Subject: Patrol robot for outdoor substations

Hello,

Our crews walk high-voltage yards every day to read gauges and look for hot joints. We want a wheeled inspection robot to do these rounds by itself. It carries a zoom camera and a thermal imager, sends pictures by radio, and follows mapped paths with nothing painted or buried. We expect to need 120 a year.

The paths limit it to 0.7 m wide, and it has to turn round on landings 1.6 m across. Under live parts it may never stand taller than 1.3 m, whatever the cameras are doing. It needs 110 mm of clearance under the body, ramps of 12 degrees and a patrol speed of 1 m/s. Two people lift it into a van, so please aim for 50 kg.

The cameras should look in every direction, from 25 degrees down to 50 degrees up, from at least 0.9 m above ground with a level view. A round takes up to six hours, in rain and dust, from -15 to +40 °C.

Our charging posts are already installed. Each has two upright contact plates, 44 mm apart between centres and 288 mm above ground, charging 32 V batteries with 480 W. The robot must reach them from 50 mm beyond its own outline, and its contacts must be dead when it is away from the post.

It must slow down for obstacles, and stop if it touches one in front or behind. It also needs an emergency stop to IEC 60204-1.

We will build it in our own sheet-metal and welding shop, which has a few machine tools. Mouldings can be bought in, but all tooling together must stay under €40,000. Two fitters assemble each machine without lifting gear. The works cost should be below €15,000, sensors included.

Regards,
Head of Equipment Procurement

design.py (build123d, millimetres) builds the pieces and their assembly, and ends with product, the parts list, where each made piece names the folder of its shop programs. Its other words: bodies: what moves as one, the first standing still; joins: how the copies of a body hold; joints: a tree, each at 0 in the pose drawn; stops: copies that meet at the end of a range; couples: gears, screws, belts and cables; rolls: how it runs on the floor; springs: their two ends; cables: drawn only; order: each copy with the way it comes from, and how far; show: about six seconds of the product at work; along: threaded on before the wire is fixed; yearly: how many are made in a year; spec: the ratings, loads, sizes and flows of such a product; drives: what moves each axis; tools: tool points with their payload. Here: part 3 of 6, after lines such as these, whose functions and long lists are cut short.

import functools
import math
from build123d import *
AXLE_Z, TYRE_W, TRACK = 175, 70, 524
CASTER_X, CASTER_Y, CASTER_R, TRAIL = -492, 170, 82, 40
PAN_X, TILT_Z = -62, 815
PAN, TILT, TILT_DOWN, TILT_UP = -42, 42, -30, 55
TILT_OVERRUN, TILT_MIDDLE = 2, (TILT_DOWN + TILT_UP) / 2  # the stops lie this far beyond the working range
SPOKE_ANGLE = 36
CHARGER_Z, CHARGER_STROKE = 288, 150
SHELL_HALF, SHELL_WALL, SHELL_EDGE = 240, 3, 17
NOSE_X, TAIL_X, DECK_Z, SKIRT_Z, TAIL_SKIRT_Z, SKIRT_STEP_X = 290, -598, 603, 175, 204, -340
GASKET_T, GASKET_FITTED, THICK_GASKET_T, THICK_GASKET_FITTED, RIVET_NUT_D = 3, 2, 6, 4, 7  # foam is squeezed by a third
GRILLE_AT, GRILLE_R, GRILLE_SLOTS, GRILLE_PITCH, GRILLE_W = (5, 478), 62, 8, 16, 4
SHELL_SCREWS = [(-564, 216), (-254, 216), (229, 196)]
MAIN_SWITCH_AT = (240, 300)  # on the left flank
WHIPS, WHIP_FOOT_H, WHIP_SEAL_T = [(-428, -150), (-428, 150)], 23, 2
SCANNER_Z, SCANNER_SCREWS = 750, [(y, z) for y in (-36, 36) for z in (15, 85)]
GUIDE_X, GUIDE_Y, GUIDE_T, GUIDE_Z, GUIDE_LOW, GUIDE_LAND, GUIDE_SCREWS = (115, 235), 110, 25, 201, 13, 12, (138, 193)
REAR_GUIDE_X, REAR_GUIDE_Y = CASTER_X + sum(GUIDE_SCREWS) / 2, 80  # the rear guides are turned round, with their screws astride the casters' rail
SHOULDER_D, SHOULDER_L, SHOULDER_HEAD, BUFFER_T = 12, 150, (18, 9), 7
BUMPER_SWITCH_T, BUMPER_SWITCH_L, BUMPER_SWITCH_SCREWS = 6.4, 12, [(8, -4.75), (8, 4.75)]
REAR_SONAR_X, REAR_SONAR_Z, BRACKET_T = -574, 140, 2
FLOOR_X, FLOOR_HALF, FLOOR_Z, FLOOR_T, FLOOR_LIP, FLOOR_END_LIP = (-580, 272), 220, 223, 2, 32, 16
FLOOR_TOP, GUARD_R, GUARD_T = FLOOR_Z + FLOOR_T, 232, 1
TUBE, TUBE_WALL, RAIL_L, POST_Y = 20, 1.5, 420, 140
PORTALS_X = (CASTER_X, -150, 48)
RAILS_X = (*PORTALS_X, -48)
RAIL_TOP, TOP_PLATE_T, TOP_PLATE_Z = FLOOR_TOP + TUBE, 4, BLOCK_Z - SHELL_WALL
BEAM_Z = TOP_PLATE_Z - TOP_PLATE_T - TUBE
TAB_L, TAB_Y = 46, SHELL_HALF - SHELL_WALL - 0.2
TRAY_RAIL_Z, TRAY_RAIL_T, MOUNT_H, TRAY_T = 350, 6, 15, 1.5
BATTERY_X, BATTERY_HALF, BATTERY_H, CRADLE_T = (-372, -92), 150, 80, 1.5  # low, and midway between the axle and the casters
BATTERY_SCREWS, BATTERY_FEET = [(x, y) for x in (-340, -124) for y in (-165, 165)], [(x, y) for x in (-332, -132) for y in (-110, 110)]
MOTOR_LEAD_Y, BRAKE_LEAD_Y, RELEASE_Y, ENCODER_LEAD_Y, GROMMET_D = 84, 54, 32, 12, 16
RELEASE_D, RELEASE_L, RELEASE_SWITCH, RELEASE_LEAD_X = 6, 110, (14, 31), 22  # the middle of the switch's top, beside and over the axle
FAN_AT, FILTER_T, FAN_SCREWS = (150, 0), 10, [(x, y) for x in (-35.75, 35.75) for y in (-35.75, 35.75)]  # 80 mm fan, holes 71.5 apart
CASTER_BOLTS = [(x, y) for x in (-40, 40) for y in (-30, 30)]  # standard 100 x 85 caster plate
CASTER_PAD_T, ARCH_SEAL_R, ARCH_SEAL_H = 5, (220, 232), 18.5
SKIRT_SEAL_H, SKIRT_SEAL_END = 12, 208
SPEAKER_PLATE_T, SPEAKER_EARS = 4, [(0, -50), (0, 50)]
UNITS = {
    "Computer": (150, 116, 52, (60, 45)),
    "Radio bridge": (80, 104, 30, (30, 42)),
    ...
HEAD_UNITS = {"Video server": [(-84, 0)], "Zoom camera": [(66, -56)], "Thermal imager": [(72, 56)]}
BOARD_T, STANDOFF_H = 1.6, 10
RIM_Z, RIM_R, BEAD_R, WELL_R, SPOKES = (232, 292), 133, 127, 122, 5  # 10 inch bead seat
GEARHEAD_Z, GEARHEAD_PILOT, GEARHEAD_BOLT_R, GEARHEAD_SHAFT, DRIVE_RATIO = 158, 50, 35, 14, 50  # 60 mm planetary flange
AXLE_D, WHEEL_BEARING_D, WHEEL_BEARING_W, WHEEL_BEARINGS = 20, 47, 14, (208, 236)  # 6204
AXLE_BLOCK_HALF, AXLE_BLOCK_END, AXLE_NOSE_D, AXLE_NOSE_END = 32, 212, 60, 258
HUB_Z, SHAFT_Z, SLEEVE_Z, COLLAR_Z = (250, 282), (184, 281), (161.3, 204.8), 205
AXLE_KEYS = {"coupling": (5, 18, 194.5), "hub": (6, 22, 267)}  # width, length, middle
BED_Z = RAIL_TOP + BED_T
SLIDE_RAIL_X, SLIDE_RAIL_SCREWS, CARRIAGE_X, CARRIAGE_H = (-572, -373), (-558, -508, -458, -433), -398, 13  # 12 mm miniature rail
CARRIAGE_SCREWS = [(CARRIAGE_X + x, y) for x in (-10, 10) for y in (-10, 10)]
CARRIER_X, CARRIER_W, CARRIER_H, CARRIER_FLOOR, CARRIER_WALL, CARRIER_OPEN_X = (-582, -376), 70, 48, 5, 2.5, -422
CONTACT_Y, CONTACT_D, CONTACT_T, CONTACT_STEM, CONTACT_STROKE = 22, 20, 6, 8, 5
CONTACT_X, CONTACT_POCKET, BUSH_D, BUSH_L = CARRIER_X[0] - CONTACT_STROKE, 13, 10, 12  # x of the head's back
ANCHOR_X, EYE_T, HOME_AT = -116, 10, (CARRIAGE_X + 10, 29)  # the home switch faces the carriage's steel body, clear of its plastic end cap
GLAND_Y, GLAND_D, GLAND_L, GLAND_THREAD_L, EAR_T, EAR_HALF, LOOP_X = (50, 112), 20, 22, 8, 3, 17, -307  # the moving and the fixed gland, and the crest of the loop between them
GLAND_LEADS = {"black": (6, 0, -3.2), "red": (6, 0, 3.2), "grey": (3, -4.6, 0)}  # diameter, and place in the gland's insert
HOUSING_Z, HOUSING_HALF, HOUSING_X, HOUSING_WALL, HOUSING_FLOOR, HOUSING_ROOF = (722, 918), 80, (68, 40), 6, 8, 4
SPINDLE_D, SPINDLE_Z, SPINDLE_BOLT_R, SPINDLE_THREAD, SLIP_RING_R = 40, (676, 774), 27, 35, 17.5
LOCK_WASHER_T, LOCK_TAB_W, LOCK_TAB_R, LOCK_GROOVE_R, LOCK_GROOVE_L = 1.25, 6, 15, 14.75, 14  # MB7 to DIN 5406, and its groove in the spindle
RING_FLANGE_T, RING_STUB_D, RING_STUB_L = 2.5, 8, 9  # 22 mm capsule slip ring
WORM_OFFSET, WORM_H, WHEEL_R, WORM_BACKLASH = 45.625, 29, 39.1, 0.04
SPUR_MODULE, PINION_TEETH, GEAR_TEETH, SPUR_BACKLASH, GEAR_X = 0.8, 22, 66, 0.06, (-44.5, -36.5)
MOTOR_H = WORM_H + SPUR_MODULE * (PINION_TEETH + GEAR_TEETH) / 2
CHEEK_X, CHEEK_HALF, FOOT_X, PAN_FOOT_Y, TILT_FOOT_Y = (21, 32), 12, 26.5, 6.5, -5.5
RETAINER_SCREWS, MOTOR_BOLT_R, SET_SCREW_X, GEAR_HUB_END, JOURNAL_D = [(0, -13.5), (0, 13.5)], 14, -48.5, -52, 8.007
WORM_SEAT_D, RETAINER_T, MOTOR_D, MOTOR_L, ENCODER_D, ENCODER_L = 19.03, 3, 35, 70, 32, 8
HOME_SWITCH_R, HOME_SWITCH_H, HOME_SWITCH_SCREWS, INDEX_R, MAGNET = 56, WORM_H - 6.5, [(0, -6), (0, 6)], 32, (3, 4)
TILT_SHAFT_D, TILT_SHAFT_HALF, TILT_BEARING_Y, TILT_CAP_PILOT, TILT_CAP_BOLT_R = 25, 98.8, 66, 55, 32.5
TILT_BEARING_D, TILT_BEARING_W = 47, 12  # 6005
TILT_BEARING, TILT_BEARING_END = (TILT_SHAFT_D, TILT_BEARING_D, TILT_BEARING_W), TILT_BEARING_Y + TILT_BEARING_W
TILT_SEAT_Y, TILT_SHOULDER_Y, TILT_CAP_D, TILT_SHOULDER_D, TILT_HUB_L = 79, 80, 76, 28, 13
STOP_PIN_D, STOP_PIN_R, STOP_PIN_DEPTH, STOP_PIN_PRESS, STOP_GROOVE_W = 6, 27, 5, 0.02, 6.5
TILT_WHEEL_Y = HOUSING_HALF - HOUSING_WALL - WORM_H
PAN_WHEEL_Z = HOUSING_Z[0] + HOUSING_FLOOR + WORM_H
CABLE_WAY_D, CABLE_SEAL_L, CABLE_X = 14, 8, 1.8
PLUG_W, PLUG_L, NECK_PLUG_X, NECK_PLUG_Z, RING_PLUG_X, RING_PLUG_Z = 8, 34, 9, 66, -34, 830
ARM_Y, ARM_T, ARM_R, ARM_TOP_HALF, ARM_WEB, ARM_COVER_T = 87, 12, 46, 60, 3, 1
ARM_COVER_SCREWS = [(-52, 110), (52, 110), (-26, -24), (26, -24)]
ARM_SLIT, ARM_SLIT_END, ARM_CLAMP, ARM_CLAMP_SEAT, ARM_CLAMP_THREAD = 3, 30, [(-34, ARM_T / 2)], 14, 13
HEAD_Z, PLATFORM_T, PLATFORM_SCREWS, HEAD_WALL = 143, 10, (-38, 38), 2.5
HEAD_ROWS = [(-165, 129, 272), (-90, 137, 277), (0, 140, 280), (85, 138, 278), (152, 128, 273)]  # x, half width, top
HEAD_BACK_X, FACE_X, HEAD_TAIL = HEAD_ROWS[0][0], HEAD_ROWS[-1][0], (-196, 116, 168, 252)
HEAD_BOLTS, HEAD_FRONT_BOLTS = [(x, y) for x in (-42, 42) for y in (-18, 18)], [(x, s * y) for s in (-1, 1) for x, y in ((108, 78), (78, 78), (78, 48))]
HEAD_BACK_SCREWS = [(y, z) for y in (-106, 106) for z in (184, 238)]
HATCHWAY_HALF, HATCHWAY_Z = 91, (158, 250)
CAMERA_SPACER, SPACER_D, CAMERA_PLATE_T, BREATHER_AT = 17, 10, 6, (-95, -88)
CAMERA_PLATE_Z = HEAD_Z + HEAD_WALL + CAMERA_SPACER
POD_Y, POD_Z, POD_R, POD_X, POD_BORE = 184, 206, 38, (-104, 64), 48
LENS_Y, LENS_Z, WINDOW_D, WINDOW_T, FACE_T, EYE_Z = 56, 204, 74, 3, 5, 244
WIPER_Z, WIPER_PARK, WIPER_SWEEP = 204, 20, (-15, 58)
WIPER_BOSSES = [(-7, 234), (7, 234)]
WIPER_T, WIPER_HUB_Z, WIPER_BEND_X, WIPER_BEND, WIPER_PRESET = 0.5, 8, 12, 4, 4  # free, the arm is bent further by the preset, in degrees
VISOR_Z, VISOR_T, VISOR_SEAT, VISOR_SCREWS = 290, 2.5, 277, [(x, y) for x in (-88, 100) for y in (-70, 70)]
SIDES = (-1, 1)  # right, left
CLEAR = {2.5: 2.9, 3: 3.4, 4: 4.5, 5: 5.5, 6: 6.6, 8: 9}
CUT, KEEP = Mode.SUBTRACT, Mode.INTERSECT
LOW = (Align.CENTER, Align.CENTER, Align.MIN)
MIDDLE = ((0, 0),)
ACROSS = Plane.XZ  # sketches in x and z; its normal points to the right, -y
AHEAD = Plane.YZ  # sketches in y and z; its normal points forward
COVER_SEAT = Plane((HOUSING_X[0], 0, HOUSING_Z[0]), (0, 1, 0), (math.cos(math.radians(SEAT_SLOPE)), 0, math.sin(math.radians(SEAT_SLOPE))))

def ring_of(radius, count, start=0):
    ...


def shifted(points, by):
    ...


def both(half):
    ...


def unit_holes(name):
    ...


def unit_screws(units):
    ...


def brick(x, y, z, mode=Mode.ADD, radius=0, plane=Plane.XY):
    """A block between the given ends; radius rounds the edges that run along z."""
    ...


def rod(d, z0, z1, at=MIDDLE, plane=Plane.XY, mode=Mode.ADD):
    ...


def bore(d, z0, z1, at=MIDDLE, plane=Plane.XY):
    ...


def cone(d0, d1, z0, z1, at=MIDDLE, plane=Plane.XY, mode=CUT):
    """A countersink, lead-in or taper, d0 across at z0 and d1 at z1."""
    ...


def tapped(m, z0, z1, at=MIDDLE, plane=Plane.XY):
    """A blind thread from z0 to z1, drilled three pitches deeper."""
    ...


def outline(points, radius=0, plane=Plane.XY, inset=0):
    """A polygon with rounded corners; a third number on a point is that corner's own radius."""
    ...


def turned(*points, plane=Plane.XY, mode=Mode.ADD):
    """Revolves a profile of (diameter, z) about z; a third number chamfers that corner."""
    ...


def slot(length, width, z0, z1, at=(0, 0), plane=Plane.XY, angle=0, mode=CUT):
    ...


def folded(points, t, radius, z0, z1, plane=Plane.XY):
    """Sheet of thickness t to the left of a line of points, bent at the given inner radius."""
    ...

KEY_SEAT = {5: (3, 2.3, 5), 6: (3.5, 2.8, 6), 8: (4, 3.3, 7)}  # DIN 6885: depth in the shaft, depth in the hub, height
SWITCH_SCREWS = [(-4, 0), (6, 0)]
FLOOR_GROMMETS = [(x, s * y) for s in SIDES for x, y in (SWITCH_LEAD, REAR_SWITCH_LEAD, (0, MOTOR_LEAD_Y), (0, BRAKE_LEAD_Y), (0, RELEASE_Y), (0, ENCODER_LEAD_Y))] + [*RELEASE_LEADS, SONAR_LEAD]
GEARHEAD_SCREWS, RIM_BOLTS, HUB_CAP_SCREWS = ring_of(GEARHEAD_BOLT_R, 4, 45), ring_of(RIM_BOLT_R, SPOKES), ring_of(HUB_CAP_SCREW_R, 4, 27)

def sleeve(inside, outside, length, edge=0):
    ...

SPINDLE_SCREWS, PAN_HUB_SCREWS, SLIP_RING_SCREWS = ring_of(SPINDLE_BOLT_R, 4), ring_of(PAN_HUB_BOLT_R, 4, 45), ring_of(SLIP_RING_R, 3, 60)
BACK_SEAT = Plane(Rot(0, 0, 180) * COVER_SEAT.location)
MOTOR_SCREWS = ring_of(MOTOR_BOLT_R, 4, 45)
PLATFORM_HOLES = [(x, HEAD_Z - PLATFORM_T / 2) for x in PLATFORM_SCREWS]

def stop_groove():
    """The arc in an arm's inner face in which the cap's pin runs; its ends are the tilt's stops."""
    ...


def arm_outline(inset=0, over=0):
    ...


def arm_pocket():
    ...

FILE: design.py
def make_tilt_arm():
    """x forward, y up, z outward; the pocket under its cover is the cable way. A screw across the slit grips the shaft with about 35 N m, and the key only clocks it."""
    with BuildPart() as p:
        extrude(arm_outline(), ARM_T)
        extrude(arm_pocket(), ARM_T, mode=CUT)
        bore(TILT_SHAFT_D, 0, ARM_T)
        cone(TILT_SHAFT_D + 1, TILT_SHAFT_D, 0, 0.5)
        brick(both(4), (-TILT_SHAFT_D / 2 - KEY_SEAT[8][1], 0), (0, ARM_T), CUT)
        extrude(stop_groove(), STOP_PIN_DEPTH, dir=(0, 0, 1), mode=CUT)
        slot(2 * (ARM_R + ARM_SLIT_END), ARM_SLIT, 0, ARM_T, (-ARM_R, 0))
        bore(9, ARM_CLAMP_SEAT, ARM_R, ARM_CLAMP, ACROSS)
        bore(CLEAR[5], 0, ARM_CLAMP_SEAT, ARM_CLAMP, ACROSS)
        tapped(5, 0, -ARM_CLAMP_THREAD, ARM_CLAMP, ACROSS)
        bore(CLEAR[4], 0, ARM_WEB, PLATFORM_HOLES)
        tapped(3, ARM_T, ARM_T - 8, ARM_COVER_SCREWS)
    return p.part


def make_arm_cover():
    with BuildPart() as p:
        extrude(arm_outline(), ARM_COVER_T)
        bore(CLEAR[3], 0, ARM_COVER_T, ARM_COVER_SCREWS)
    return p.part


def platform_pocket():
    side = [(28, 80), (28, 66), (52, 66), (52, 29), (31, 29)]
    front = side + [(x, -y) for x, y in side[::-1]]
    return outline(front + [(-x, -y) for x, y in front], 6.5)


def make_platform():
    with BuildPart() as p:
        brick(both(ARM_TOP_HALF - 1), both(ARM_Y), (-PLATFORM_T, 0))
        extrude(platform_pocket(), ARM_WEB - PLATFORM_T, mode=CUT)
        bore(CLEAR[5], -PLATFORM_T, 0, HEAD_BOLTS)
        for s in SIDES:
            tapped(4, s * ARM_Y, s * (ARM_Y - 11), [(x, -PLATFORM_T / 2) for x in PLATFORM_SCREWS], ACROSS)
    return p.part


# ---------------------------------------------------------------- Head


def head_section(x, half, top, inset=0, bottom=HEAD_Z):
    """Flat below, crowned above, with round flanks."""
    half, top, bottom = half - inset, top - inset, bottom + inset
    with BuildSketch(AHEAD.offset(x)) as s:
        with BuildLine():
            Polyline((-half, top - 17), (-half, bottom), (half, bottom), (half, top - 17))
            ThreePointArc((half, top - 17), (0, top), (-half, top - 17))
        make_face()
        fillet(s.vertices().group_by(Axis.Y)[-1], 44 - inset)
        fillet(s.vertices().group_by(Axis.Y)[0], 30 - inset)
    return s.sketch


def pod_fairing(inset=0):
    """Flares from the left pod into the head's flank."""
    rows = [(112, -150, 126, 104), (136, -124, 86, 88), (160, -104, 56, 74), (POD_Y, -92, 46, 66)]  # y, rear end, front end, height
    with BuildPart() as p:
        for k, (y, back, front, height) in enumerate(rows):
            a, b = rows[max(k - 1, 0)], rows[min(k + 1, len(rows) - 1)]
            rear, fore, top = (inset * math.hypot(1, share * (b[i] - a[i]) / (b[0] - a[0])) for i, share in ((1, 1), (2, 1), (3, 0.5)))
            with BuildSketch(ACROSS.offset(-y)):
                with Locations(((back + rear + front - fore) / 2, POD_Z)):
                    RectangleRounded(front - fore - back - rear, height - 2 * top, 0.46 * height - top)
        loft()
    return p.part


def pod_form(inset=0):
    back, front = POD_X
    with BuildPart() as p:
        side = [(0, back + inset, 0), (POD_R - 5 - inset, back + inset, 20 - inset), (POD_R - inset, -20, 200), (POD_R - inset, front - inset, 8 - inset), (0, front - inset, 0)]
        revolve(outline(side, plane=Plane((0, POD_Y, POD_Z), (0, 0, 1), (0, 1, 0))), Axis((0, POD_Y, POD_Z), (1, 0, 0)))
    return p.part


def pod_blend(inset):
    """Keeps the wall thin in the notch between a pod and its fairing."""
    with BuildPart() as p:
        add(pod_fairing(inset))
        add(pod_form(inset), mode=KEEP)
        turned((0, 46), (60, 52), (60, POD_X[1] - 4), (0, POD_X[1] - 4), plane=Plane((0, POD_Y - POD_R, POD_Z), z_dir=(1, 0, 0)), mode=KEEP)
    return p.part


def goggles(x, inset=0):
    """The outline of the dark face panel: two round cheeks, a notch for the nose and one arched brow."""
    side = [(0, 190, 8), (24, 158, 24), (104, 158, 42), (104, 245, 42), (0, 263, 230)]
    return outline(side + [(-y, z, r) for y, z, r in side[-2:0:-1]], plane=AHEAD.offset(x), inset=inset)


@functools.cache
def head_form(inset=0):
    """The closed body with both pods as it leaves the mould; with an inset, the room inside it."""
    ends = {HEAD_BACK_X: inset, FACE_X: -inset}
    with BuildPart() as seat:
        extrude(goggles(FACE_X - FACE_T - inset, -0.5 - inset), 20)
        if inset:
            fillet(seat.edges().group_by(Axis.X)[0], inset)
    with BuildPart() as p:
        loft([head_section(x + ends.get(x, 0), half, top, inset) for x, half, top in HEAD_ROWS])
        fillet(p.faces().sort_by(Axis.X)[-1].edges(), 11 - inset)
        for outside in (pod_fairing(inset), pod_form(inset), *([pod_blend(inset - 1.1)] if inset else [])):
            add([outside, outside.mirror(ACROSS)])
        add(seat.part, mode=CUT)
    return p.part


def breather_wedge(z, grow=0):
    return outline(shifted([(17, -13), (17, 38), (-52, -13)], BREATHER_AT), 5, Plane.XY.offset(z), -grow)


def head_hatchway(grow=0):
    low, high = HATCHWAY_Z
    return outline([(-HATCHWAY_HALF, low), (HATCHWAY_HALF, low), (HATCHWAY_HALF, high), (-HATCHWAY_HALF, high)], 10, AHEAD.offset(HEAD_BACK_X), -grow)


PODS, HEAD_CABLE_WAY = [(s * POD_Y, POD_Z) for s in SIDES], [(0, -ARM_Y - 7.5)]


def make_head_shell():
    with BuildPart() as p:
        add(head_form())
        add(head_form(HEAD_WALL), mode=CUT)
        extrude(head_hatchway(), 6, mode=CUT)
        extrude(goggles(FACE_X - 12, 6), 12, mode=CUT)
        extrude(breather_wedge(HEAD_Z - 1), 5, mode=CUT)
        bore(POD_BORE + 0.3, POD_X[1] - 5, POD_X[1], PODS, AHEAD)
        bore(4, HEAD_BACK_X, HEAD_BACK_X + 5, HEAD_BACK_SCREWS, AHEAD)
        bore(SPACER_D, HEAD_Z, HEAD_Z + 5, HEAD_BOLTS + HEAD_FRONT_BOLTS)
        bore(CABLE_WAY_D, HEAD_Z, HEAD_Z + 5, HEAD_CABLE_WAY)
        bore(5, VISOR_SEAT - 15, VISOR_SEAT, VISOR_SCREWS)
    return p.part


def make_breather_cup():
    """The wedge-shaped recess under the head, which keeps spray off the breather."""
    floor = HEAD_Z + HEAD_WALL
    with BuildPart() as p:
        extrude(breather_wedge(floor, 3), 8)
        extrude(breather_wedge(floor), 6, mode=CUT)
        bore(12.4, floor, floor + 8, [BREATHER_AT])
    return p.part


def make_head_back():
    x, half, bottom, top = HEAD_TAIL

    def form(inset):
        with BuildPart() as f:
            loft([head_section(*HEAD_ROWS[0], inset), head_section(x + inset, half, top, inset, bottom)])
            fillet(f.faces().sort_by(Axis.X)[0].edges(), 12 - inset)
        return f.part

    with BuildPart() as bosses:
        rod(13, x, HEAD_BACK_X, HEAD_BACK_SCREWS, AHEAD)
        brick(both(140), (HEAD_Z, VISOR_Z), (HEAD_BACK_X - GASKET_FITTED - HEAD_WALL, HEAD_BACK_X - GASKET_FITTED), plane=AHEAD)  # flange for the gasket
        extrude(head_hatchway(), -10, mode=CUT)
        add(form(1), mode=KEEP)
    with BuildPart() as p:
        add(form(0))
        add(form(HEAD_WALL), mode=CUT)
        add(bosses.part)
        bore(CLEAR[3], x, HEAD_BACK_X, HEAD_BACK_SCREWS, AHEAD)
        bore(8, x, HEAD_BACK_X - 4, HEAD_BACK_SCREWS, AHEAD)
    return p.part


def make_head_gasket():
    with BuildPart() as p:
        extrude(head_hatchway(8), -GASKET_T)
        extrude(head_hatchway(1), -GASKET_T, mode=CUT)
    return p.part


@functools.cache
def visor_form(inset=0):
    """Crowned across, swept on a wide arc from back to front, and dished at its four screws; with an inset, its underside."""
    side = [(156 - 0.85 * inset, VISOR_Z - 56 - 0.5 * inset), (143 - 0.77 * inset, VISOR_Z - 37 - 0.65 * inset), (124 - 0.55 * inset, VISOR_Z - 19 - 0.85 * inset), (66, VISOR_Z - 4.5 - inset)]
    spine, seat = Axis((0, 0, VISOR_Z - 2200), (0, 1, 0)), VISOR_SEAT + VISOR_T - inset
    with BuildSketch(AHEAD) as s:
        with BuildLine():
            crown = Spline(*[(-y, z) for y, z in side], (0, VISOR_Z - inset), *side[::-1])
            Polyline(crown @ 0, (-side[0][0] - 6, VISOR_Z - 80 - inset), (side[0][0] + 6, VISOR_Z - 80 - inset), crown @ 1)
        make_face()
    with BuildPart() as p:
        revolve(s.sketch.rotate(spine, -5.4), spine, 11.6)
        cone(12 + 0.6 * inset, 52 + 0.6 * inset, seat, seat + 12, VISOR_SCREWS)
    return p.part


def visor_plan():
    side = [(212, 0, 330), (176, 128, 18), (70, 142, 100), (-70, 142, 100), (-136, 118, 24), (-154, 0, 300)]
    return outline(side + [(x, -y, r) for x, y, r in side[-2:0:-1]], plane=Plane.XY.offset(VISOR_Z - 35))


def make_visor():
    """A sun shield that stands a little off the head and overhangs its face; its tail clears the column at any pan and tilt."""
    with BuildPart() as p:
        add(visor_form())
        extrude(visor_plan(), 70, mode=KEEP)
        add(visor_form(VISOR_T), mode=CUT)
        bore(CLEAR[4], VISOR_SEAT - 1, VISOR_Z, VISOR_SCREWS)
    return p.part


def make_face_panel():
    lenses, back = [(s * LENS_Y, LENS_Z) for s in SIDES], FACE_X - FACE_T
    with BuildPart() as p:
        extrude(goggles(back), FACE_T)
        bore(WINDOW_D + 1, FACE_X - WINDOW_T, FACE_X, lenses, AHEAD)
        bore(WINDOW_D - 10, back, FACE_X, lenses, AHEAD)
        bore(18.4, FACE_X - 2, FACE_X, [(0, EYE_Z)], AHEAD)
        bore(5.8, back, FACE_X, [(0, WIPER_Z), (0, EYE_Z)], AHEAD)
        bore(8.2, back, back + 2.7, [(0, WIPER_Z)], AHEAD)  # seat for an O-ring 5 x 2
        rod(7, back - 8, back, WIPER_BOSSES, AHEAD)
        bore(1.8, back - 8, back + 2, WIPER_BOSSES, AHEAD)
    return p.part


def make_camera_spacer():
    """Bonded into the shell and flush with its outside, so that the head's bolts clamp metal on metal."""
    with BuildPart() as p:
        turned((CLEAR[5], -HEAD_WALL), (SPACER_D - 0.1, -HEAD_WALL, 0.3), (SPACER_D - 0.1, 0), (16, 0), (16, 2), (SPACER_D, 2), (SPACER_D, CAMERA_SPACER, 0.3), (CLEAR[5], CAMERA_SPACER))
    return p.part


def make_camera_plate():
    with BuildPart() as p:
        side = [(118, 88), (10, 88), (-10, 56), (-116, 56)]
        extrude(outline(side + [(x, -y) for x, y in side[::-1]], 6), CAMERA_PLATE_T)
        brick((58, 108), both(36), (0, CAMERA_PLATE_T), CUT, 8)
        brick(both(28), both(38), (0, CAMERA_PLATE_T), CUT, 8)
        brick((-106, -56), both(30), (0, CAMERA_PLATE_T), CUT, 8)
        bore(5, 0, CAMERA_PLATE_T, HEAD_BOLTS + HEAD_FRONT_BOLTS)
        bore(CLEAR[4], 0, CAMERA_PLATE_T, unit_screws(HEAD_UNITS))
    return p.part


def wiper_drop(x):
    return -(x - WIPER_BEND_X) * math.tan(math.radians(WIPER_BEND))

def make_wiper_arm():
    """A leaf spring that presses the blade's saddle with 1.3 N. x runs from its pivot to its tip; the hole has flats for the servo's shaft."""
    tip = LENS_Y + 6
    with BuildPart() as p:
        with BuildSketch(Plane.XY.offset(-10)):
            Circle(7)
            add(outline([(0, -4, 0), (tip, -4, 2), (tip, 4, 2), (0, 4, 0)]))
            with BuildSketch(mode=CUT):
                Circle(2.55)
                Rectangle(4.1, 6, mode=KEEP)
        extrude(amount=20)
        with BuildPart(mode=KEEP):
            folded([(-8, 0), (WIPER_BEND_X, 0), (tip + 1, wiper_drop(tip + 1))], WIPER_T, 2, -8, 8, ACROSS)
    return p.part


# ---------------------------------------------------------------- Bought parts


def hexagon(across, z0, z1, mode=Mode.ADD):
    extrude(outline(ring_of(across / math.sqrt(3), 6), plane=Plane.XY.offset(z0)), z1 - z0, dir=(0, 0, 1), mode=mode)


def nut(m, across, height, collar=0):
    with BuildPart() as p:
        hexagon(across, 0, height)
        if collar:
            cone(across - 0.7, across * 0.8, height, height + collar, mode=Mode.ADD)
        bore(m, 0, height + collar)
    return p.part


@functools.cache
def standard(name):
    """A screw, nut, insert or washer to its standard's sizes."""
    kind, size = name.split()
    m, length = (*map(float, size.lstrip("M").split("x")), 0)[:2]
    if kind in ("ISO7040", "ISO4035"):
        return nut(m, *{6: (10, 5.2, 1.8), 8: (13, 6.8, 2.4), 12: (18, 6)}[m])
    if kind == "ISO7089":
        return sleeve(*{2.5: (2.7, 6, 0.5), 12: (13, 24, 2.5)}[m])
    if kind == "ISO2338":
        return disc(m, length)
    if kind == "STANDOFF":
        return sleeve(m, 4.2, length)
    tip = [(0, -length), (0.8 * m, -length), (m, 0.12 * m - length)]
    key = {2.5: 2, 3: 2.5, 4: 3, 5: 4, 6: 5, 8: 6}
    with BuildPart() as p:
        if kind == "ISO4762":
            head = {2.5: 4.5, 3: 5.5, 4: 7, 5: 8.5, 6: 10, 8: 13}[m]
            turned(*tip, (m, 0), (head, 0), (head, m, m / 10), (0, m))
            hexagon(key[m], 0.45 * m, m, CUT)
        elif kind in ("ISO7380", "SEALING"):
            head = {3: 5.7, 4: 7.6, 5: 9.5, 6: 10.5, 8: 14}[m]
            turned(*tip, (m, 0), (head, 0), (head, 0.08 * m), (0.9 * head, 0.22 * m), (0.8 * m, 0.55 * m), (0, 0.55 * m))
            hexagon(0.62 * m, 0.15 * m, m, CUT)
        elif kind == "ISO10642":
            turned(*tip, (m, -0.62 * m), (2.24 * m, 0), (0, 0))
            hexagon(0.62 * m, -0.44 * m, 0, CUT)
        elif kind == "ISO4026":
            turned(*tip, (m, 0), (0, 0))
            hexagon(m / 2, -0.39 * length, 0, CUT)
        elif kind == "TAPPING":
            turned((0, -length), (0.2 * m, -length), (m, 0.8 * m - length), (m, 0), (1.9 * m, 0), (1.9 * m, 0.48 * m), (1.24 * m, 0.83 * m), (0, 0.83 * m))
            brick(both(0.45 * m), both(0.1 * m), (0.4 * m, m), CUT)
            brick(both(0.1 * m), both(0.45 * m), (0.4 * m, m), CUT)
        elif kind == "INSERT":
            turned((m, -length), (m + 1, -length), (m + 1, 0), (m, 0))
        elif kind == "CLINCH":
            turned((m, -0.9), (8.7, -0.9), (8.7, 0), (11, 0), (11, 4), (m, 4))
    return p.part


def inner_ring(inside, outside, width):
    return sleeve(inside, round(inside + 0.32 * (outside - inside), 1), width)


def outer_ring(inside, outside, width):
    return sleeve(round(inside + 0.32 * (outside - inside), 1) + 0.6, outside, width, 0.3)


def lip_seal(inside, outside):
    with BuildPart() as p:
        turned((inside - 0.4, 1), (inside + 3, 2.5), (inside + 3, 5), (outside - 4, 5), (outside - 4, 0), (outside, 0), (outside, 7), (inside + 1, 7), (inside - 0.4, 2))
    return p.part


def circlip(groove, width, thickness):
    with BuildPart() as p:
        rod(groove, 0, thickness)
        bore(groove - 2 * width + 1.6, 0, thickness, [(0.8, 0)])
        brick((0, groove), both(groove / 9), (0, thickness), CUT)
    return p.part


def make_floor_grommet():
    """Slit, so that it goes round its lead after the plug has passed; its lip closes on the lead."""
    d = GROMMET_D
    with BuildPart() as p:
        turned((8, -1.5), (d - 0.5, -1.5), (d + 1.6, -0.4), (d + 1.6, 0), (d, 0), (d, FLOOR_T), (d + 3, FLOOR_T), (d + 3, FLOOR_T + 1.5, 1), (8, FLOOR_T + 1.5))
    return p.part


def make_rivet_nut():
    """As set: the collar is the cover's stop, the bulge lies behind the wall, and the end is closed."""
    wall, d = -SHELL_WALL, RIVET_NUT_D
    with BuildPart() as p:
        turned((0, -14), (d, -14), (d, wall - 1.5), (9.5, wall - 1), (9.5, wall), (d, wall), (d, 0), (10, 0), (10, GASKET_FITTED), (5.4, GASKET_FITTED), (5.4, -5), (5, -5), (5, -13), (0, -13))
    return p.part


def make_blind_standoff():
    with BuildPart() as p:
        rod(4.2, 0, STANDOFF_H)
        bore(3, STANDOFF_H - 6, STANDOFF_H)
    return p.part


def make_contact_bush():
    with BuildPart() as p:
        turned((CONTACT_STEM, -1), (12, -1), (12, 0), (BUSH_D, 0), (BUSH_D, BUSH_L - 1, 0.3), (CONTACT_STEM, BUSH_L - 1))
    return p.part


def make_wave_spring():
    """Stands 0.3 higher than its gap, as it presses; its ends overlap, so that it clings to the bore."""
    low, high = -0.15, TILT_SHOULDER_Y - TILT_BEARING_END - 0.35
    with BuildPart() as p:
        with BuildSketch(ACROSS):
            with BuildLine():
                waves = [Spline(*[(15 * k, lift + (low if k % 2 else high)) for k in range(-2, 3)], tangents=[(1, 0), (1, 0)]) for lift in (0, 0.5)]
                for end in (0, 1):
                    Line(waves[0] @ end, waves[1] @ end)
            make_face()
        extrude(amount=24, both=True)
        turned((40, -1), (TILT_BEARING_D + 0.06, -1), (TILT_BEARING_D + 0.06, 4), (40, 4), mode=KEEP)
    return p.part


def make_inline_plug():
    with BuildPart() as p:
        brick(both(PLUG_W / 2), (0, PLUG_W), (0, PLUG_L), radius=2)
    return p.part


def sealing_insert(d, cables=()):
    with BuildPart() as p:
        turned((0, 0), (d, 0, 1), (d, CABLE_SEAL_L, 1), (0, CABLE_SEAL_L))
        for x in cables:
            bore(3, 0, CABLE_SEAL_L, [(x, 0)])
    return p.part


def make_arch_seal():
    """The outside of a hollow strip round the splash guard's rim; the shell's flank presses it by 2.5."""
    inner, outer = ARCH_SEAL_R
    with BuildPart() as p:
        revolve(outline([(inner, 0, 2), (outer, 0, 2), (outer, ARCH_SEAL_H), (inner, ARCH_SEAL_H)], 5.5, ACROSS), Axis.Z, 180)
        brick(both(GUARD_R), (0, FLOOR_TOP + SKIRT_SEAL_H - AXLE_Z), (0, ARCH_SEAL_H), CUT)
    return p.part


def skirt_seal(ends):
    """The outside of a hollow strip on the floor's lips, from one arch seal to the other. The shell presses it by 4 to 6; it stands 2.5 in the wall."""
    short = SHELL_WALL - 2.5
    with BuildPart() as p:
        brick((TAIL_X + short, NOSE_X - short), both(SHELL_HALF - short), (0, SKIRT_SEAL_H), radius=SHELL_EDGE - short)
        fillet(p.edges().filter_by(Plane.XY), 5.5)
        brick(FLOOR_X, both(FLOOR_HALF), (0, SKIRT_SEAL_H), CUT, 5)
        brick(ends, both(SHELL_HALF), (0, SKIRT_SEAL_H), KEEP)
    return p.part


def make_lead_gland():
    """M20 x 1.5; its insert grips both charging leads and the touch switch's."""
    with BuildPart() as p:
        turned((0, -GLAND_THREAD_L), (GLAND_D, -GLAND_THREAD_L, 1), (GLAND_D, 7), (23, 7), (23, GLAND_L, 4), (0, GLAND_L))
        hexagon(24, 0, 4)
        bore(15, -GLAND_THREAD_L, 7)
        for d, *place in GLAND_LEADS.values():
            bore(d, 7, GLAND_L, [place])
    return p.part


def o_ring(inside, cord):
    with BuildPart() as p:
        Torus((inside + cord) / 2, cord / 2)
    return p.part


def parallel_key(width, length, square_end=False):
    with BuildPart() as p:
        slot(length, width, 0, KEY_SEAT[width][2], plane=AHEAD, angle=90, mode=Mode.ADD)
        if square_end:
            brick((0, KEY_SEAT[width][2]), both(width / 2), (0, length / 2))
    return p.part


def disc(d, height):
    with BuildPart() as p:
        rod(d, 0, height)
    return p.part


def make_tyre():
    """As sold: its bore is 6 mm under the rim's seat."""
    outer, mid, half = RIM_Z[1], TRACK / 2, TYRE_W / 2
    side = [(BEAD_R - 3, outer - 5 - mid, 0), (RIM_R + 0.3, outer - 5 - mid, 0), (RIM_R + 0.3, half - 5, 0), (152, half + 0.5, 25), (AXLE_Z - 3, half - 4, 14)]
    with BuildPart() as p:
        revolve(outline([(r, mid + z, k) for r, z, k in side] + [(AXLE_Z, mid + 14, 40), (AXLE_Z, mid - 14, 40)] + [(r, mid - z, k) for r, z, k in side[::-1]], plane=ACROSS), Axis.Z)
        for z in (mid - 12, mid + 9):
            turned((2 * AXLE_Z - 6, z), (2 * AXLE_Z + 2, z), (2 * AXLE_Z + 2, z + 3), (2 * AXLE_Z - 6, z + 3), mode=CUT)
        with Locations(*[Rot(0, 0, 9 * k + 2.25 * s) * Pos(AXLE_Z, 0, mid + s * 27) for k in range(40) for s in SIDES]):
            Box(20, 4, 22, mode=CUT)
    return p.part


def make_gearhead():
    with BuildPart() as p:
        rod(60, 104, GEARHEAD_Z)
        brick(both(31), both(31), (GEARHEAD_Z - 8, GEARHEAD_Z), radius=5)
        rod(GEARHEAD_PILOT - 0.04, GEARHEAD_Z, GEARHEAD_Z + 3)
        turned((0, 104), (8.1, 104), (8.1, 112), (46, 112), (46, 142), (17.1, 142), (17.1, GEARHEAD_Z + 3), (0, GEARHEAD_Z + 3), mode=CUT)
        bore(CLEAR[5], GEARHEAD_Z - 8, GEARHEAD_Z, GEARHEAD_SCREWS)
    return p.part


def make_gearhead_output():
    with BuildPart() as p:
        turned((0, 124), (44, 124), (44, 141.9), (17, 141.9), (17, GEARHEAD_Z + 3), (GEARHEAD_SHAFT - 0.02, GEARHEAD_Z + 3), (GEARHEAD_SHAFT - 0.02, 183, 0.5), (0, 183))
        slot(AXLE_KEYS["coupling"][1], 5, 4, 9, (0, 172.5), AHEAD, 90, Mode.ADD)
    return p.part


def make_drive_stator():
    with BuildPart() as p:
        turned((8.1, 44), (60, 44, 1), (60, 104, 1), (8.1, 104), (8.1, 98), (33, 98), (33, 50), (8.1, 50))
        rod(12, -36, -28, [(0, MOTOR_LEAD_Y), (0, BRAKE_LEAD_Y)], ACROSS)  # glands
    return p.part


def make_drive_rotor():
    with BuildPart() as p:
        turned((0, 8), (8, 8), (8, 28), (40, 28), (40, 31), (8, 31), (8, 50.1), (32, 50.1), (32, 97.9), (8, 97.9), (8, 113), (11, 113), (11, 123.5), (0, 123.5))
    return p.part


def make_drive_brake():
    """The switch beside the hand release is closed only while the release is at rest."""
    x, y = RELEASE_SWITCH
    with BuildPart() as p:
        turned((8.5, 20), (56, 20, 1), (56, 44), (8.5, 44), (8.5, 31.2), (42, 31.2), (42, 27.8), (8.5, 27.8))
        brick((x - 5, x + 5), (y - 13, y), (RELEASE_Y - 8, RELEASE_Y + 8), radius=2)
        rod(12, -34, -24, [(0, RELEASE_Y)], ACROSS)
        bore(RELEASE_D + 0.1, -34, -23, [(0, RELEASE_Y)], ACROSS)
        bore(8.1, -26.05, -23, [(0, RELEASE_Y)], ACROSS)
    return p.part


def make_brake_release():
    """A cam rod that rises through the floor; half a turn lifts the brake, and it stays lifted."""
    with BuildPart() as p:
        turned((0, 23.05), (8, 23.05), (8, 26), (RELEASE_D, 26), (RELEASE_D, RELEASE_L, 0.5), (0, RELEASE_L))
        brick((2, 3), both(3), (RELEASE_L - 10, RELEASE_L), CUT)
    return p.part


def make_release_knob():
    with BuildPart() as p:
        rod(14, -10, 6)
        slot(40, 6, 0, 14, mode=Mode.ADD)
        bore(RELEASE_D - 0.04, -10, 0)
        brick((2, 3), both(3), (-10, 0))
    return p.part


def make_drive_encoder():
    with BuildPart() as p:
        turned((0, 4), (44, 4, 2), (44, 20), (8.5, 20), (8.5, 7), (0, 7))
    return p.part


def make_caster_plate():
    top = FLOOR_Z - CASTER_PAD_T
    with BuildPart() as p:
        brick(both(50), both(42.5), (top - 4, top), radius=8)
        rod(72, top - 14, top - 4)
        bore(CLEAR[8], top - 4, top, CASTER_BOLTS)
        bore(40.1, top - 14, top - 4)
        bore(56.1, top - 11, top - 4)
    return p.part


def make_caster_fork():
    top, axle = FLOOR_Z - CASTER_PAD_T - 14, [(-TRAIL, CASTER_R)]
    with BuildPart() as p:
        extrude(outline([(40, top - 7, 3), (-58, top - 7, 8), (-60, 64, 14), (-24, 64, 16), (38, 162, 12)], plane=ACROSS), 27, both=True)
        brick(both(70), both(24), (50, top - 11), CUT)
        turned((0, top - 7), (70, top - 7), (70, top - 0.05), (40, top - 0.05), (40, top + 3.05), (56, top + 3.05), (56, top + 9.95), (0, top + 9.95))
        rod(12, -34, 34, axle, ACROSS)
        for s in SIDES:
            rod(19, s * 27, s * 33, axle, ACROSS)
    return p.part


def make_caster_wheel():
    with BuildPart() as p:
        turned((12.1, -23.9), (30, -23.9), (34, -9), (98, -9), (104, -18), (114, -18), (114, 18), (104, 18), (98, 9), (34, 9), (30, 23.9), (12.1, 23.9))
        with PolarLocations(33, 6):
            Box(34, 5, 30)
    return p.part


def make_caster_tyre():
    with BuildPart() as p:
        revolve(outline([(57, -20, 0), (CASTER_R, -20, 14), (CASTER_R, 20, 14), (57, 20, 0)], plane=ACROSS), Axis.Z)
    return p.part


def make_shoulder_bolt():  # ISO 7379, 12 x 150, M10
    head, height = SHOULDER_HEAD
    with BuildPart() as p:
        turned((0, -SHOULDER_L - 16), (10, -SHOULDER_L - 16, 0.8), (10, -SHOULDER_L), (SHOULDER_D - 0.03, -SHOULDER_L, 0.3), (SHOULDER_D - 0.03, 0), (head, 0), (head, height, 0.6), (0, height))
        hexagon(6, 4, height, CUT)
    return p.part


def make_bumper_switch():
    """Its face stands 1 from the flag; 1.5 mm of the bumper's travel, or a broken lead, turns it off."""
    with BuildPart() as p:
        brick((1, BUMPER_SWITCH_L), both(10), (0, BUMPER_SWITCH_T), radius=1)
        bore(2.6, 0, BUMPER_SWITCH_T, BUMPER_SWITCH_SCREWS)
    return p.part


def make_proximity_switch():
    with BuildPart() as p:
        brick((-14, 12), both(7), (0, 10), radius=1.5)
        bore(CLEAR[3], 0, 10, SWITCH_SCREWS)
    return p.part


def make_tray_mount():
    with BuildPart() as p:
        turned((0, -TRAY_RAIL_T), (5, -TRAY_RAIL_T), (5, 0), (20, 0), (20, 2), (17, MOUNT_H / 2), (20, MOUNT_H - 2), (20, MOUNT_H), (5, MOUNT_H), (5, MOUNT_H - 7), (0, MOUNT_H - 7))
    return p.part


def make_slide_rail():
    with BuildPart() as p:
        brick(SLIDE_RAIL_X, both(6), (0, 8))
        for s in SIDES:
            brick(SLIDE_RAIL_X, (s * 5, s * 6), (4.5, 6.5), CUT)
        bore(CLEAR[3], 0, 8, [(x, 0) for x in SLIDE_RAIL_SCREWS])
        bore(6, 3.5, 8, [(x, 0) for x in SLIDE_RAIL_SCREWS])
    return p.part


def make_slide_carriage():
    with BuildPart() as p:
        brick(both(22), both(13.5), (3, CARRIAGE_H))
        brick(both(22), both(6.05), (3, 8.05), CUT)
        for s in SIDES:
            brick(both(22), (s * 5.05, s * 6.05), (4.55, 6.45))
        bore(3, CARRIAGE_H - 4, CARRIAGE_H, shifted(CARRIAGE_SCREWS, (-CARRIAGE_X, 0)))
    return p.part


def make_push_rod_case():
    with BuildPart() as p:
        slot(30, 18, -EYE_T / 2, EYE_T / 2, (-6, 0), mode=Mode.ADD)
        brick((-16, 49), both(16), (-40, -12), radius=14, plane=AHEAD)
        rod(28, -236, -40, plane=AHEAD)
        rod(30, -110, -40, [(33, 0)], AHEAD)
        bore(22.2, -78 - CHARGER_STROKE, -52, plane=AHEAD)
        bore(18.1, -236, -52, plane=AHEAD)
        bore(6.2, -EYE_T, EYE_T)
    return p.part


def make_push_rod():
    eye = CARRIAGE_X - ANCHOR_X
    with BuildPart() as p:
        rod(22, -78, -52, plane=AHEAD)
        rod(18, eye + 11, -78, plane=AHEAD)
        slot(26, 14, -EYE_T / 2, EYE_T / 2, (eye + 6, 0), mode=Mode.ADD)
        bore(6.2, -EYE_T, EYE_T, [(eye, 0)])
    return p.part


def make_touch_switch():
    with BuildPart() as p:
        turned((0, -14), (9.5, -14), (9.5, -4), (7, -4), (7, 3), (4, 3), (4, 8), (0, 8))
        brick(both(3), both(0.3), (-19, -14))
    return p.part


# Sockets of the electrical units: where each sits on its unit, the way it faces, and its size
UP, DOWN, FRONT, BACK, LEFT, RIGHT = (0, 0, 1), (0, 0, -1), (1, 0, 0), (-1, 0, 0), (0, 1, 0), (0, -1, 0)
SOCKET_L = 8
SOCKETS = {
    "Computer": [((75, y, 33), FRONT, 13) for y in (-33, -11, 11, 33)] + [((-75, y, 33), BACK, 13) for y in (-30, 0, 30)],
    "Radio bridge": [((x, -52, 20), RIGHT, 8) for x in both(16)] + [((-14, 0, 30), UP, 12)],
    "Remote receiver": [((x, 0, 20), UP, 9) for x in both(16)],
    "Motion controller": [((x, y, 28), UP, 10) for y in (-24, 0, 24) for x in (-36, -12, 12, 36)],
    "Servo driver": [((x, y, 34), UP, 13) for x in (-38, 0, 38) for y in both(16)] + [((19, 0, 34), UP, 10)],
    "Main fuse": [((x, 0, 26), UP, 12) for x in both(16)],
    "Main switch": [((x, y, 40), UP, 12) for x, y in ((-16, 17), (0, 17), (16, 17), (-16, -6))],
    "Charge guard": [((x, 0, 24), UP, 12) for x in both(18)],
    "Minus bar": [((x, 0, 20), UP, 11) for x in range(-35, 36, 14)],
    "Contactor": [((x, y, 50), UP, 11) for x in both(18) for y in both(13)],
    "Safety relay": [((x, 0, 75), UP, 12) for x in (-36, -12, 12, 36)],
    "Video server": [((28, y, 13), FRONT, 9) for y in (-44, -22, 0, 22, 44)] + [((0, y, 24), UP, 9) for y in (-40, 0, 40)],
    "Zoom camera": [((-55, 12, 13), BACK, 11)],
    "Thermal imager": [((-45, -12, 13), BACK, 11)],
    "Battery": [((-290, y, BATTERY_H), UP, 18) for y in (95, -95)] + [((-330, 70, BATTERY_H), UP, 14)],
    "Laser scanner": [((-30, y, 0), DOWN, 14) for y in both(20)],
}


def sockets(name):
    for point, way, d in SOCKETS[name]:
        plane = Plane(point, z_dir=way)
        rod(d, -1, SOCKET_L, plane=plane)


def electrical_unit(name):
    length, width, height, _ = UNITS[name]
    with BuildPart() as p:
        brick(both(length / 2), both(width / 2), (0, height), radius=4)
        if name == "Computer":  # cooling fins
            with Locations((0, 0, height)), GridLocations(0, 9, 1, 12):
                Box(length, 5, 24, mode=CUT)
        if name == "Main switch":  # its knob stands out of the left flank
            rod(20, -8, 0)
            brick(both(3), both(9), (-26, -8), radius=2)
        if name in ("Zoom camera", "Thermal imager"):
            front = FACE_X - FACE_T - 5 - HEAD_UNITS[name][0][0]
            rod(56, length / 2, front, [(0, height / 2)], AHEAD)
            cone(48, 36, front, front - 5, [(0, height / 2)], AHEAD)
        sockets(name)
        bore(4, 0, 9, unit_holes(name))
    return p.part


def make_battery():
    with BuildPart() as p:
        brick(BATTERY_X, both(BATTERY_HALF), (0, BATTERY_H), radius=8)
        rod(20, -CRADLE_T, 0, BATTERY_FEET)
        sockets("Battery")
    return p.part


def make_laser_scanner():
    with BuildPart() as p:
        brick((-105, 0), both(51), (0, 100), radius=8)
        cone(96, 86, 100, 162, [(-52, 0)], mode=Mode.ADD)
        sockets("Laser scanner")
        bore(5, -8, 0, SCANNER_SCREWS, AHEAD)
    return p.part


def make_fan():
    with BuildPart() as p:
        brick(both(40), both(40), (0, 25), radius=4)
        bore(76, 0, 25)
        rod(32, 2, 25)
        brick(both(39), both(2), (22, 25))
        with PolarLocations(26, 7):
            with Locations(Pos(0, 0, 11) * Rot(50, 0, 0)):
                Box(22, 1.2, 20)
        bore(4, 0, 25, FAN_SCREWS)
    return p.part


def make_fan_guard():
    with BuildPart() as p:
        brick(both(40), both(40), (0, 2), radius=4)
        for d in (76, 58, 40):
            turned((d - 14, 0), (d, 0), (d, 2), (d - 14, 2), mode=CUT)
        brick(both(39), both(1), (0, 2))
        brick(both(1), both(39), (0, 2))
        bore(CLEAR[4], 0, 2, FAN_SCREWS)
    return p.part


def make_fan_filter():
    """Its louvres; the mat behind them is not drawn."""
    with BuildPart() as p:
        brick(both(46), both(46), (0, FILTER_T), radius=5)
        for k in range(-3, 4):
            slot(60 if abs(k) == 3 else 74, 7, 0, FILTER_T, (0, 10 * k))
        bore(CLEAR[4], 0, FILTER_T, FAN_SCREWS)
    return p.part


def make_speaker():
    with BuildPart() as p:
        slot(116, 24, 0, 4, angle=90, mode=Mode.ADD)
        turned((0, 0), (60, 0), (64, 36), (88, 66), (88, 74), (80, 74), (26, 52), (0, 58))
        bore(CLEAR[4], 0, 4, SPEAKER_EARS)
    return p.part


def make_sonar():
    with BuildPart() as p:
        turned((0, -36), (12, -36), (12, -28), (18, -28), (18, 0), (26, 0), (26, 3, 1), (14, 3), (14, 2), (0, 2))
    return p.part


def make_whip_foot():
    with BuildPart() as p:
        turned((0, -16), (12, -16), (12, 0), (20, 0), (20, 3, 1), (17, 3), (17, WHIP_FOOT_H), (0, WHIP_FOOT_H))
    return p.part


def make_whip():
    with BuildPart() as p:
        turned((0, WHIP_FOOT_H), (20, WHIP_FOOT_H, 1), (18, 44), (10, 54), (5, 58), (3.5, 60), (3.5, 212), (6, 214), (6, 238), (3.5, 240), (3.5, 290, 1), (0, 290))
    return p.part


def make_aerial():
    with BuildPart() as p:
        turned((0, -10), (12, -10), (12, 0), (15, 0), (15, 48), (8, 94), (6.5, 181, 2), (0, 181))
    return p.part


def make_stop_body():
    with BuildPart() as p:
        turned((0, -46), (20, -46), (20, -12), (22, -12), (22, 0), (60, 0), (60, 2), (46, 2), (46, 5), (12, 5), (12, -6), (0, -6))
        brick((10, 12), both(1.2), (-4.5, 0))
    return p.part


def make_stop_knob():
    with BuildPart() as p:
        with BuildSketch(ACROSS):
            with BuildLine():
                Polyline((0, 31), (0, -6), (6, -6), (6, 8), (22, 8), (22, 11))
                EllipticalCenterArc((0, 11), 22, 20, start_angle=0, arc_size=90)
            make_face()
        revolve()
    return p.part


def make_locknut():  # KM7, M35 x 1.5
    with BuildPart() as p:
        turned((SPINDLE_THREAD, 0), (44, 0), (52, 2.5), (52, 8), (SPINDLE_THREAD, 8))
        with PolarLocations(26, 4):
            Box(4, 5, 20, mode=CUT)
    return p.part


def make_lock_washer():  # MB7
    """As set: its inner tab lies in the spindle's groove, and one outer tab is bent up into a slot of the nut. The others are drawn flat."""
    t = LOCK_WASHER_T
    with BuildPart() as p:
        rod(44, 0, t)
        with PolarLocations(24.5, 14, 24, 336):
            Box(8, 4.8, t, align=LOW)
        folded([(20, 0), (26, 0), (26, 5)], t, 0.5, -2.4, 2.4, ACROSS)
        bore(SPINDLE_THREAD + 0.1, 0, t)
        brick((LOCK_TAB_R, 20), both(LOCK_TAB_W / 2 - 0.1), (0, t))
    return p.part


def make_slip_ring():
    with BuildPart() as p:
        turned((0, -30), (22, -30), (22, 0), (44.5, 0), (44.5, RING_FLANGE_T), (8.1, RING_FLANGE_T), (8.1, -22), (12.1, -22), (12.1, -27), (0, -27))
        bore(CLEAR[3], 0, 3, SLIP_RING_SCREWS)
    return p.part


def make_slip_ring_rotor():
    top = RING_FLANGE_T + RING_STUB_L
    with BuildPart() as p:
        turned((0, -26.9), (12, -26.9), (12, -22.1), (RING_STUB_D, -22.1), (RING_STUB_D, top), (0, top))
    return p.part


def make_head_motor():
    face = -CHEEK_X[0]
    back, end = face + MOTOR_L, face + MOTOR_L + ENCODER_L
    with BuildPart() as p:
        turned((5.1, face - 2), (19.9, face - 2), (19.9, face), (MOTOR_D, face), (MOTOR_D, back), (ENCODER_D, back), (ENCODER_D, end, 1), (0, end), (0, end - 3), (5.1, end - 3), (5.1, back - 6), (21, back - 6), (21, face + 8), (5.1, face + 8))
        bore(3, face, face + 6, MOTOR_SCREWS)
    return p.part


def make_head_motor_rotor():
    face = -CHEEK_X[0]
    back = face + MOTOR_L
    with BuildPart() as p:
        turned((0, GEAR_HUB_END), (4.98, GEAR_HUB_END, 0.3), (4.98, face + 8.1), (20, face + 8.1), (20, back - 6.1), (5, back - 6.1), (5, back + 4), (0, back + 4))
        brick((2, 3), both(3), (GEAR_HUB_END, GEAR_X[0]), CUT)
    return p.part


def make_home_switch():
    """Potted; its tongue stands 1.5 from the wheel's face, and feels the magnet through any grease."""
    with BuildPart() as p:
        brick(both(5), both(10), (0, 9))
        brick(both(5), both(4), (9, HOME_SWITCH_H))
        brick((INDEX_R - HOME_SWITCH_R - 3, 0), both(3), (HOME_SWITCH_H - 3, HOME_SWITCH_H))
        bore(3, 0, 7, HOME_SWITCH_SCREWS)
    return p.part


def make_pod_lamp():
    with BuildPart() as p:
        turned((0, -12), (POD_BORE, -12), (POD_BORE, 0, 0.5), (POD_BORE - 6, 0), (20, -9), (0, -7))
        rod(30, -44, -12)
    return p.part


def make_microphone():
    with BuildPart() as p:
        turned((0, -12), (POD_BORE, -12), (POD_BORE, 0, 0.5), (POD_BORE - 4, 0), (POD_BORE - 8, -4), (0, -3))
        rod(24, -36, -12)
    return p.part


def make_breather():
    with BuildPart() as p:
        turned((0, -7), (12, -7), (12, 0), (20, 0), (20, 11, 2), (0, 11))
    return p.part


def make_wiper_servo():
    back = FACE_X - FACE_T - 8
    with BuildPart() as p:
        brick((back - 28, back), both(10), (WIPER_Z - 7, WIPER_Z + 24))
        brick((back - 2, back), both(11), (WIPER_Z + 24, WIPER_BOSSES[0][1] + 4))
        rod(11, back, back + 8, [(0, WIPER_Z)], AHEAD)
        bore(5.1, back - 10, back + 8, [(0, WIPER_Z)], AHEAD)
        bore(9.1, back - 10, back - 6, [(0, WIPER_Z)], AHEAD)
        bore(2.4, back - 2, back, WIPER_BOSSES, AHEAD)
    return p.part


def make_wiper_shaft():
    """z = 0 is the face panel's front."""
    with BuildPart() as p:
        turned((0, -22.95), (9, -22.95), (9, -19.05), (5, -19.05), (5, WIPER_HUB_Z + 0.4), (2.5, WIPER_HUB_Z + 0.4), (2.5, 2), (0, 2))
        for s in SIDES:
            brick((s * 2, s * 3), both(3), (WIPER_HUB_Z, WIPER_HUB_Z + 1), CUT)
    return p.part


def make_wiper_blade():
    """A rubber lip on a stiff spine, which rocks under the saddle at its middle; the glass presses the lip by 0.1."""
    ends = LENS_Y - 4, LENS_Y + 4
    with BuildPart() as p:
        extrude(outline([(-2.5, 3.5), (-2.5, 2), (-0.4, -0.1), (0.4, -0.1), (2.5, 2), (2.5, 3.5)], plane=AHEAD.offset(LENS_Y - 33)), 66, dir=(1, 0, 0))
        extrude(outline([(x, 3) for x in ends] + [(x, WIPER_HUB_Z + wiper_drop(x)) for x in ends[::-1]], plane=ACROSS), 3.5, both=True)
    return p.part


# ---------------------------------------------------------------- Where each copy stands

HERE = Location()
FLIP = Rot(180, 0, 0)
OUTWARD = [Rot(0, 0, 90 + 90 * s) * Rot(90, 0, 0) for s in SIDES]  # z out of the right and the left side, y up
AXLES = [Pos(0, 0, AXLE_Z) * side for side in OUTWARD]
WHEELS = [axle * Rot(0, 0, SPOKE_ANGLE) for axle in AXLES]
CASTERS = [Pos(CASTER_X, s * CASTER_Y, 0) for s in SIDES]
TAIL_WAY = Plane((0, 0, 0), RIGHT, BACK).location
TAIL = Pos(TAIL_X, 0, 0) * TAIL_WAY
FORWARD, REARWARD = AHEAD.location, Plane((0, 0, 0), UP, BACK).location
BASE = Pos(PAN_X, 0, 0)
SPINDLE = BASE * Rot(0, 0, 90)
PANNED = BASE * Rot(0, 0, PAN)
HEAD = PANNED * Pos(0, 0, TILT_Z) * Rot(0, -TILT, 0)
TILT_SHAFT = HEAD * Plane((0, 0, 0), DOWN, LEFT).location
TILT_CAPS = [PANNED * Pos(0, 0, TILT_Z) * side * Rot(0, 0, -s * TILT_MIDDLE) for s, side in zip(SIDES, OUTWARD)]
ARMS = [HEAD * side * Pos(0, 0, ARM_Y) for side in OUTWARD]
FLOOR_INSIDE, WALL_INSIDE = HOUSING_Z[0] + HOUSING_FLOOR, HOUSING_HALF - HOUSING_WALL
CARRIERS = [PANNED * Plane((WORM_OFFSET, 0, FLOOR_INSIDE), RIGHT, UP).location, PANNED * Plane((-WORM_OFFSET, WALL_INSIDE, TILT_Z), UP, RIGHT).location]
WORMS = [carrier * Plane((0, 0, WORM_H), UP, FRONT).location for carrier in CARRIERS]
MOTORS = [carrier * Plane((0, 0, MOTOR_H), UP, FRONT).location for carrier in CARRIERS]
ROTORS = [motor * Rot(0, 0, 180 / PINION_TEETH) for motor in MOTORS]
HOME_SWITCHES = [PANNED * Plane((0, -HOME_SWITCH_R, FLOOR_INSIDE), RIGHT, UP).location, PANNED * Plane((0, WALL_INSIDE, TILT_Z + HOME_SWITCH_R), UP, RIGHT).location]
PAN_COVERS = [PANNED * seat.offset(GASKET_FITTED).location for seat in (COVER_SEAT, BACK_SEAT)]
WIPER = HEAD * Pos(FACE_X, 0, WIPER_Z) * FORWARD * Rot(0, 0, 180 + WIPER_PARK)
PROXIMITY = Pos(*HOME_AT, BED_Z) * Rot(0, 0, 90)
GUIDES = [Pos(0, s * GUIDE_Y, GUIDE_Z) for s in SIDES] + [Pos(REAR_GUIDE_X, s * REAR_GUIDE_Y, GUIDE_Z) * Rot(0, 0, 180) for s in SIDES]  # x points out to the bumper
GUIDE_AXES = [guide * FORWARD for guide in GUIDES]
GLANDS = [Pos(CARRIER_X[1], GLAND_Y[0], CHARGER_Z) * FORWARD, Pos(PORTALS_X[0] - TUBE / 2 - EAR_T, GLAND_Y[1], CHARGER_Z) * TAIL_WAY]
PAN_WHEEL, TILT_WHEEL = SPINDLE * Pos(0, 0, PAN_WHEEL_Z), TILT_SHAFT * Pos(0, 0, TILT_WHEEL_Y) * FLIP
MAIN_SWITCH = Pos(MAIN_SWITCH_AT[0], SHELL_HALF - SHELL_WALL, MAIN_SWITCH_AT[1]) * OUTWARD[0]
REAR_SONAR = Pos(REAR_SONAR_X, 0, REAR_SONAR_Z) * REARWARD
SPEAKER = Pos(GRILLE_AT[0], -POST_Y - TUBE / 2, GRILLE_AT[1]) * OUTWARD[0]
HEAD_BOARD_AT = PANNED * Pos(0, 0, HOUSING_Z[1] - STANDOFF_H) * FLIP
CAMERA_DECK = CAMERA_PLATE_Z + CAMERA_PLATE_T


def at(frames, z, points=MIDDLE, turn=HERE):
    """Places at height z over the points, in each of the frames."""
    return [frame * Pos(x, y, z) * turn for frame in (frames if isinstance(frames, list) else [frames]) for x, y in points]


def on_flanks(y, points):
    """Places on both sides, facing out, at the same x and z."""
    return [Pos(x, s * y, z) * side for s, side in zip(SIDES, OUTWARD) for x, z in points]


def key_at(frames, shaft, width, middle):
    return at(frames, middle, [(shaft / 2 - KEY_SEAT[width][0], 0)])


PLACES = {
    # frame
    "Floor": at(HERE, FLOOR_Z),
    "Cross rail": [Pos(x, RAIL_L / 2, FLOOR_TOP + TUBE / 2) * OUTWARD[0] for x in RAILS_X],
    "Post": at(HERE, RAIL_TOP, [(x, s * POST_Y) for x in PORTALS_X for s in SIDES]),

    "Top beam": [Pos(x, POST_Y + TUBE / 2 + 5, BEAM_Z + TUBE / 2) * OUTWARD[0] for x in PORTALS_X],
    "Top plate": at(HERE, BEAM_Z + TUBE),
    "Roof pillar": at(HERE, TOP_PLATE_Z, [(x, 0) for x in PORTALS_X[1:]]),
    "Shell tab": on_flanks(TAB_Y, [(x, FLOOR_Z) for x, z in SHELL_SCREWS[:2]]),
    "Front tab": on_flanks(TAB_Y, [(SHELL_SCREWS[2][0], FLOOR_Z)]),
    "Guide pad": [Pos(CASTER_X, s * REAR_GUIDE_Y, FLOOR_TOP) * Rot(0, 0, turn) for s in SIDES for turn in (0, 180)],
    "Tray rail": at(HERE, TRAY_RAIL_Z, [(0, s * POST_Y) for s in SIDES]),
    "Axle doubler": [Pos(0, 0, FLOOR_TOP) * Rot(0, 0, turn) for turn in (180, 0)],
    "Stringer": at(HERE, FLOOR_TOP, [(0, s * GUIDE_Y) for s in SIDES]),
    "Slide bed": at(HERE, RAIL_TOP),
    "Rod anchor": at(HERE, BED_Z, [(ANCHOR_X, 0)]),
    "Gland bracket": at(FORWARD, PORTALS_X[0] - TUBE / 2 - EAR_T, [(0, CHARGER_Z)]),
    "Speaker plate": [SPEAKER],
    "Sonar bracket": at(HERE, FLOOR_Z),
    "Splash guard": at(AXLES, FLOOR_HALF),
    "Arch seal": at(AXLES, FLOOR_HALF + GUARD_T),
    "Front skirt seal": at(HERE, FLOOR_TOP),
    "Rear skirt seal": at(HERE, FLOOR_TOP),
    "Floor grommet": at(HERE, FLOOR_Z, FLOOR_GROMMETS),
    "Belly pan": at(HERE, FLOOR_Z),
    # wheel drives
    "Axle housing": AXLES,
    "Wheel bearing inner ring": [axle * Pos(0, 0, z) for axle in AXLES for z in WHEEL_BEARINGS],
    "Wheel bearing outer ring": [axle * Pos(0, 0, z) for axle in AXLES for z in WHEEL_BEARINGS],
    "Wheel circlip": at(AXLES, WHEEL_BEARINGS[0] + WHEEL_BEARING_W),
    "Wheel seal": at(AXLES, AXLE_NOSE_END - 7),
    "Half shaft": AXLES,
    "Bearing spacer": at(AXLES, WHEEL_BEARINGS[0] + WHEEL_BEARING_W),
    "Coupling key": key_at(AXLES, GEARHEAD_SHAFT, 5, AXLE_KEYS["coupling"][2]),
    "Hub key": key_at(AXLES, AXLE_D, 6, AXLE_KEYS["hub"][2]),
    "Coupling sleeve": AXLES,
    "Wheel hub": AXLES,
    "Hub washer": at(WHEELS, HUB_Z[1]),
    "Rim": WHEELS,
    "Tyre": WHEELS,
    "Hub cap": WHEELS,
    "Gearhead": AXLES,
    "Gearhead output": AXLES,
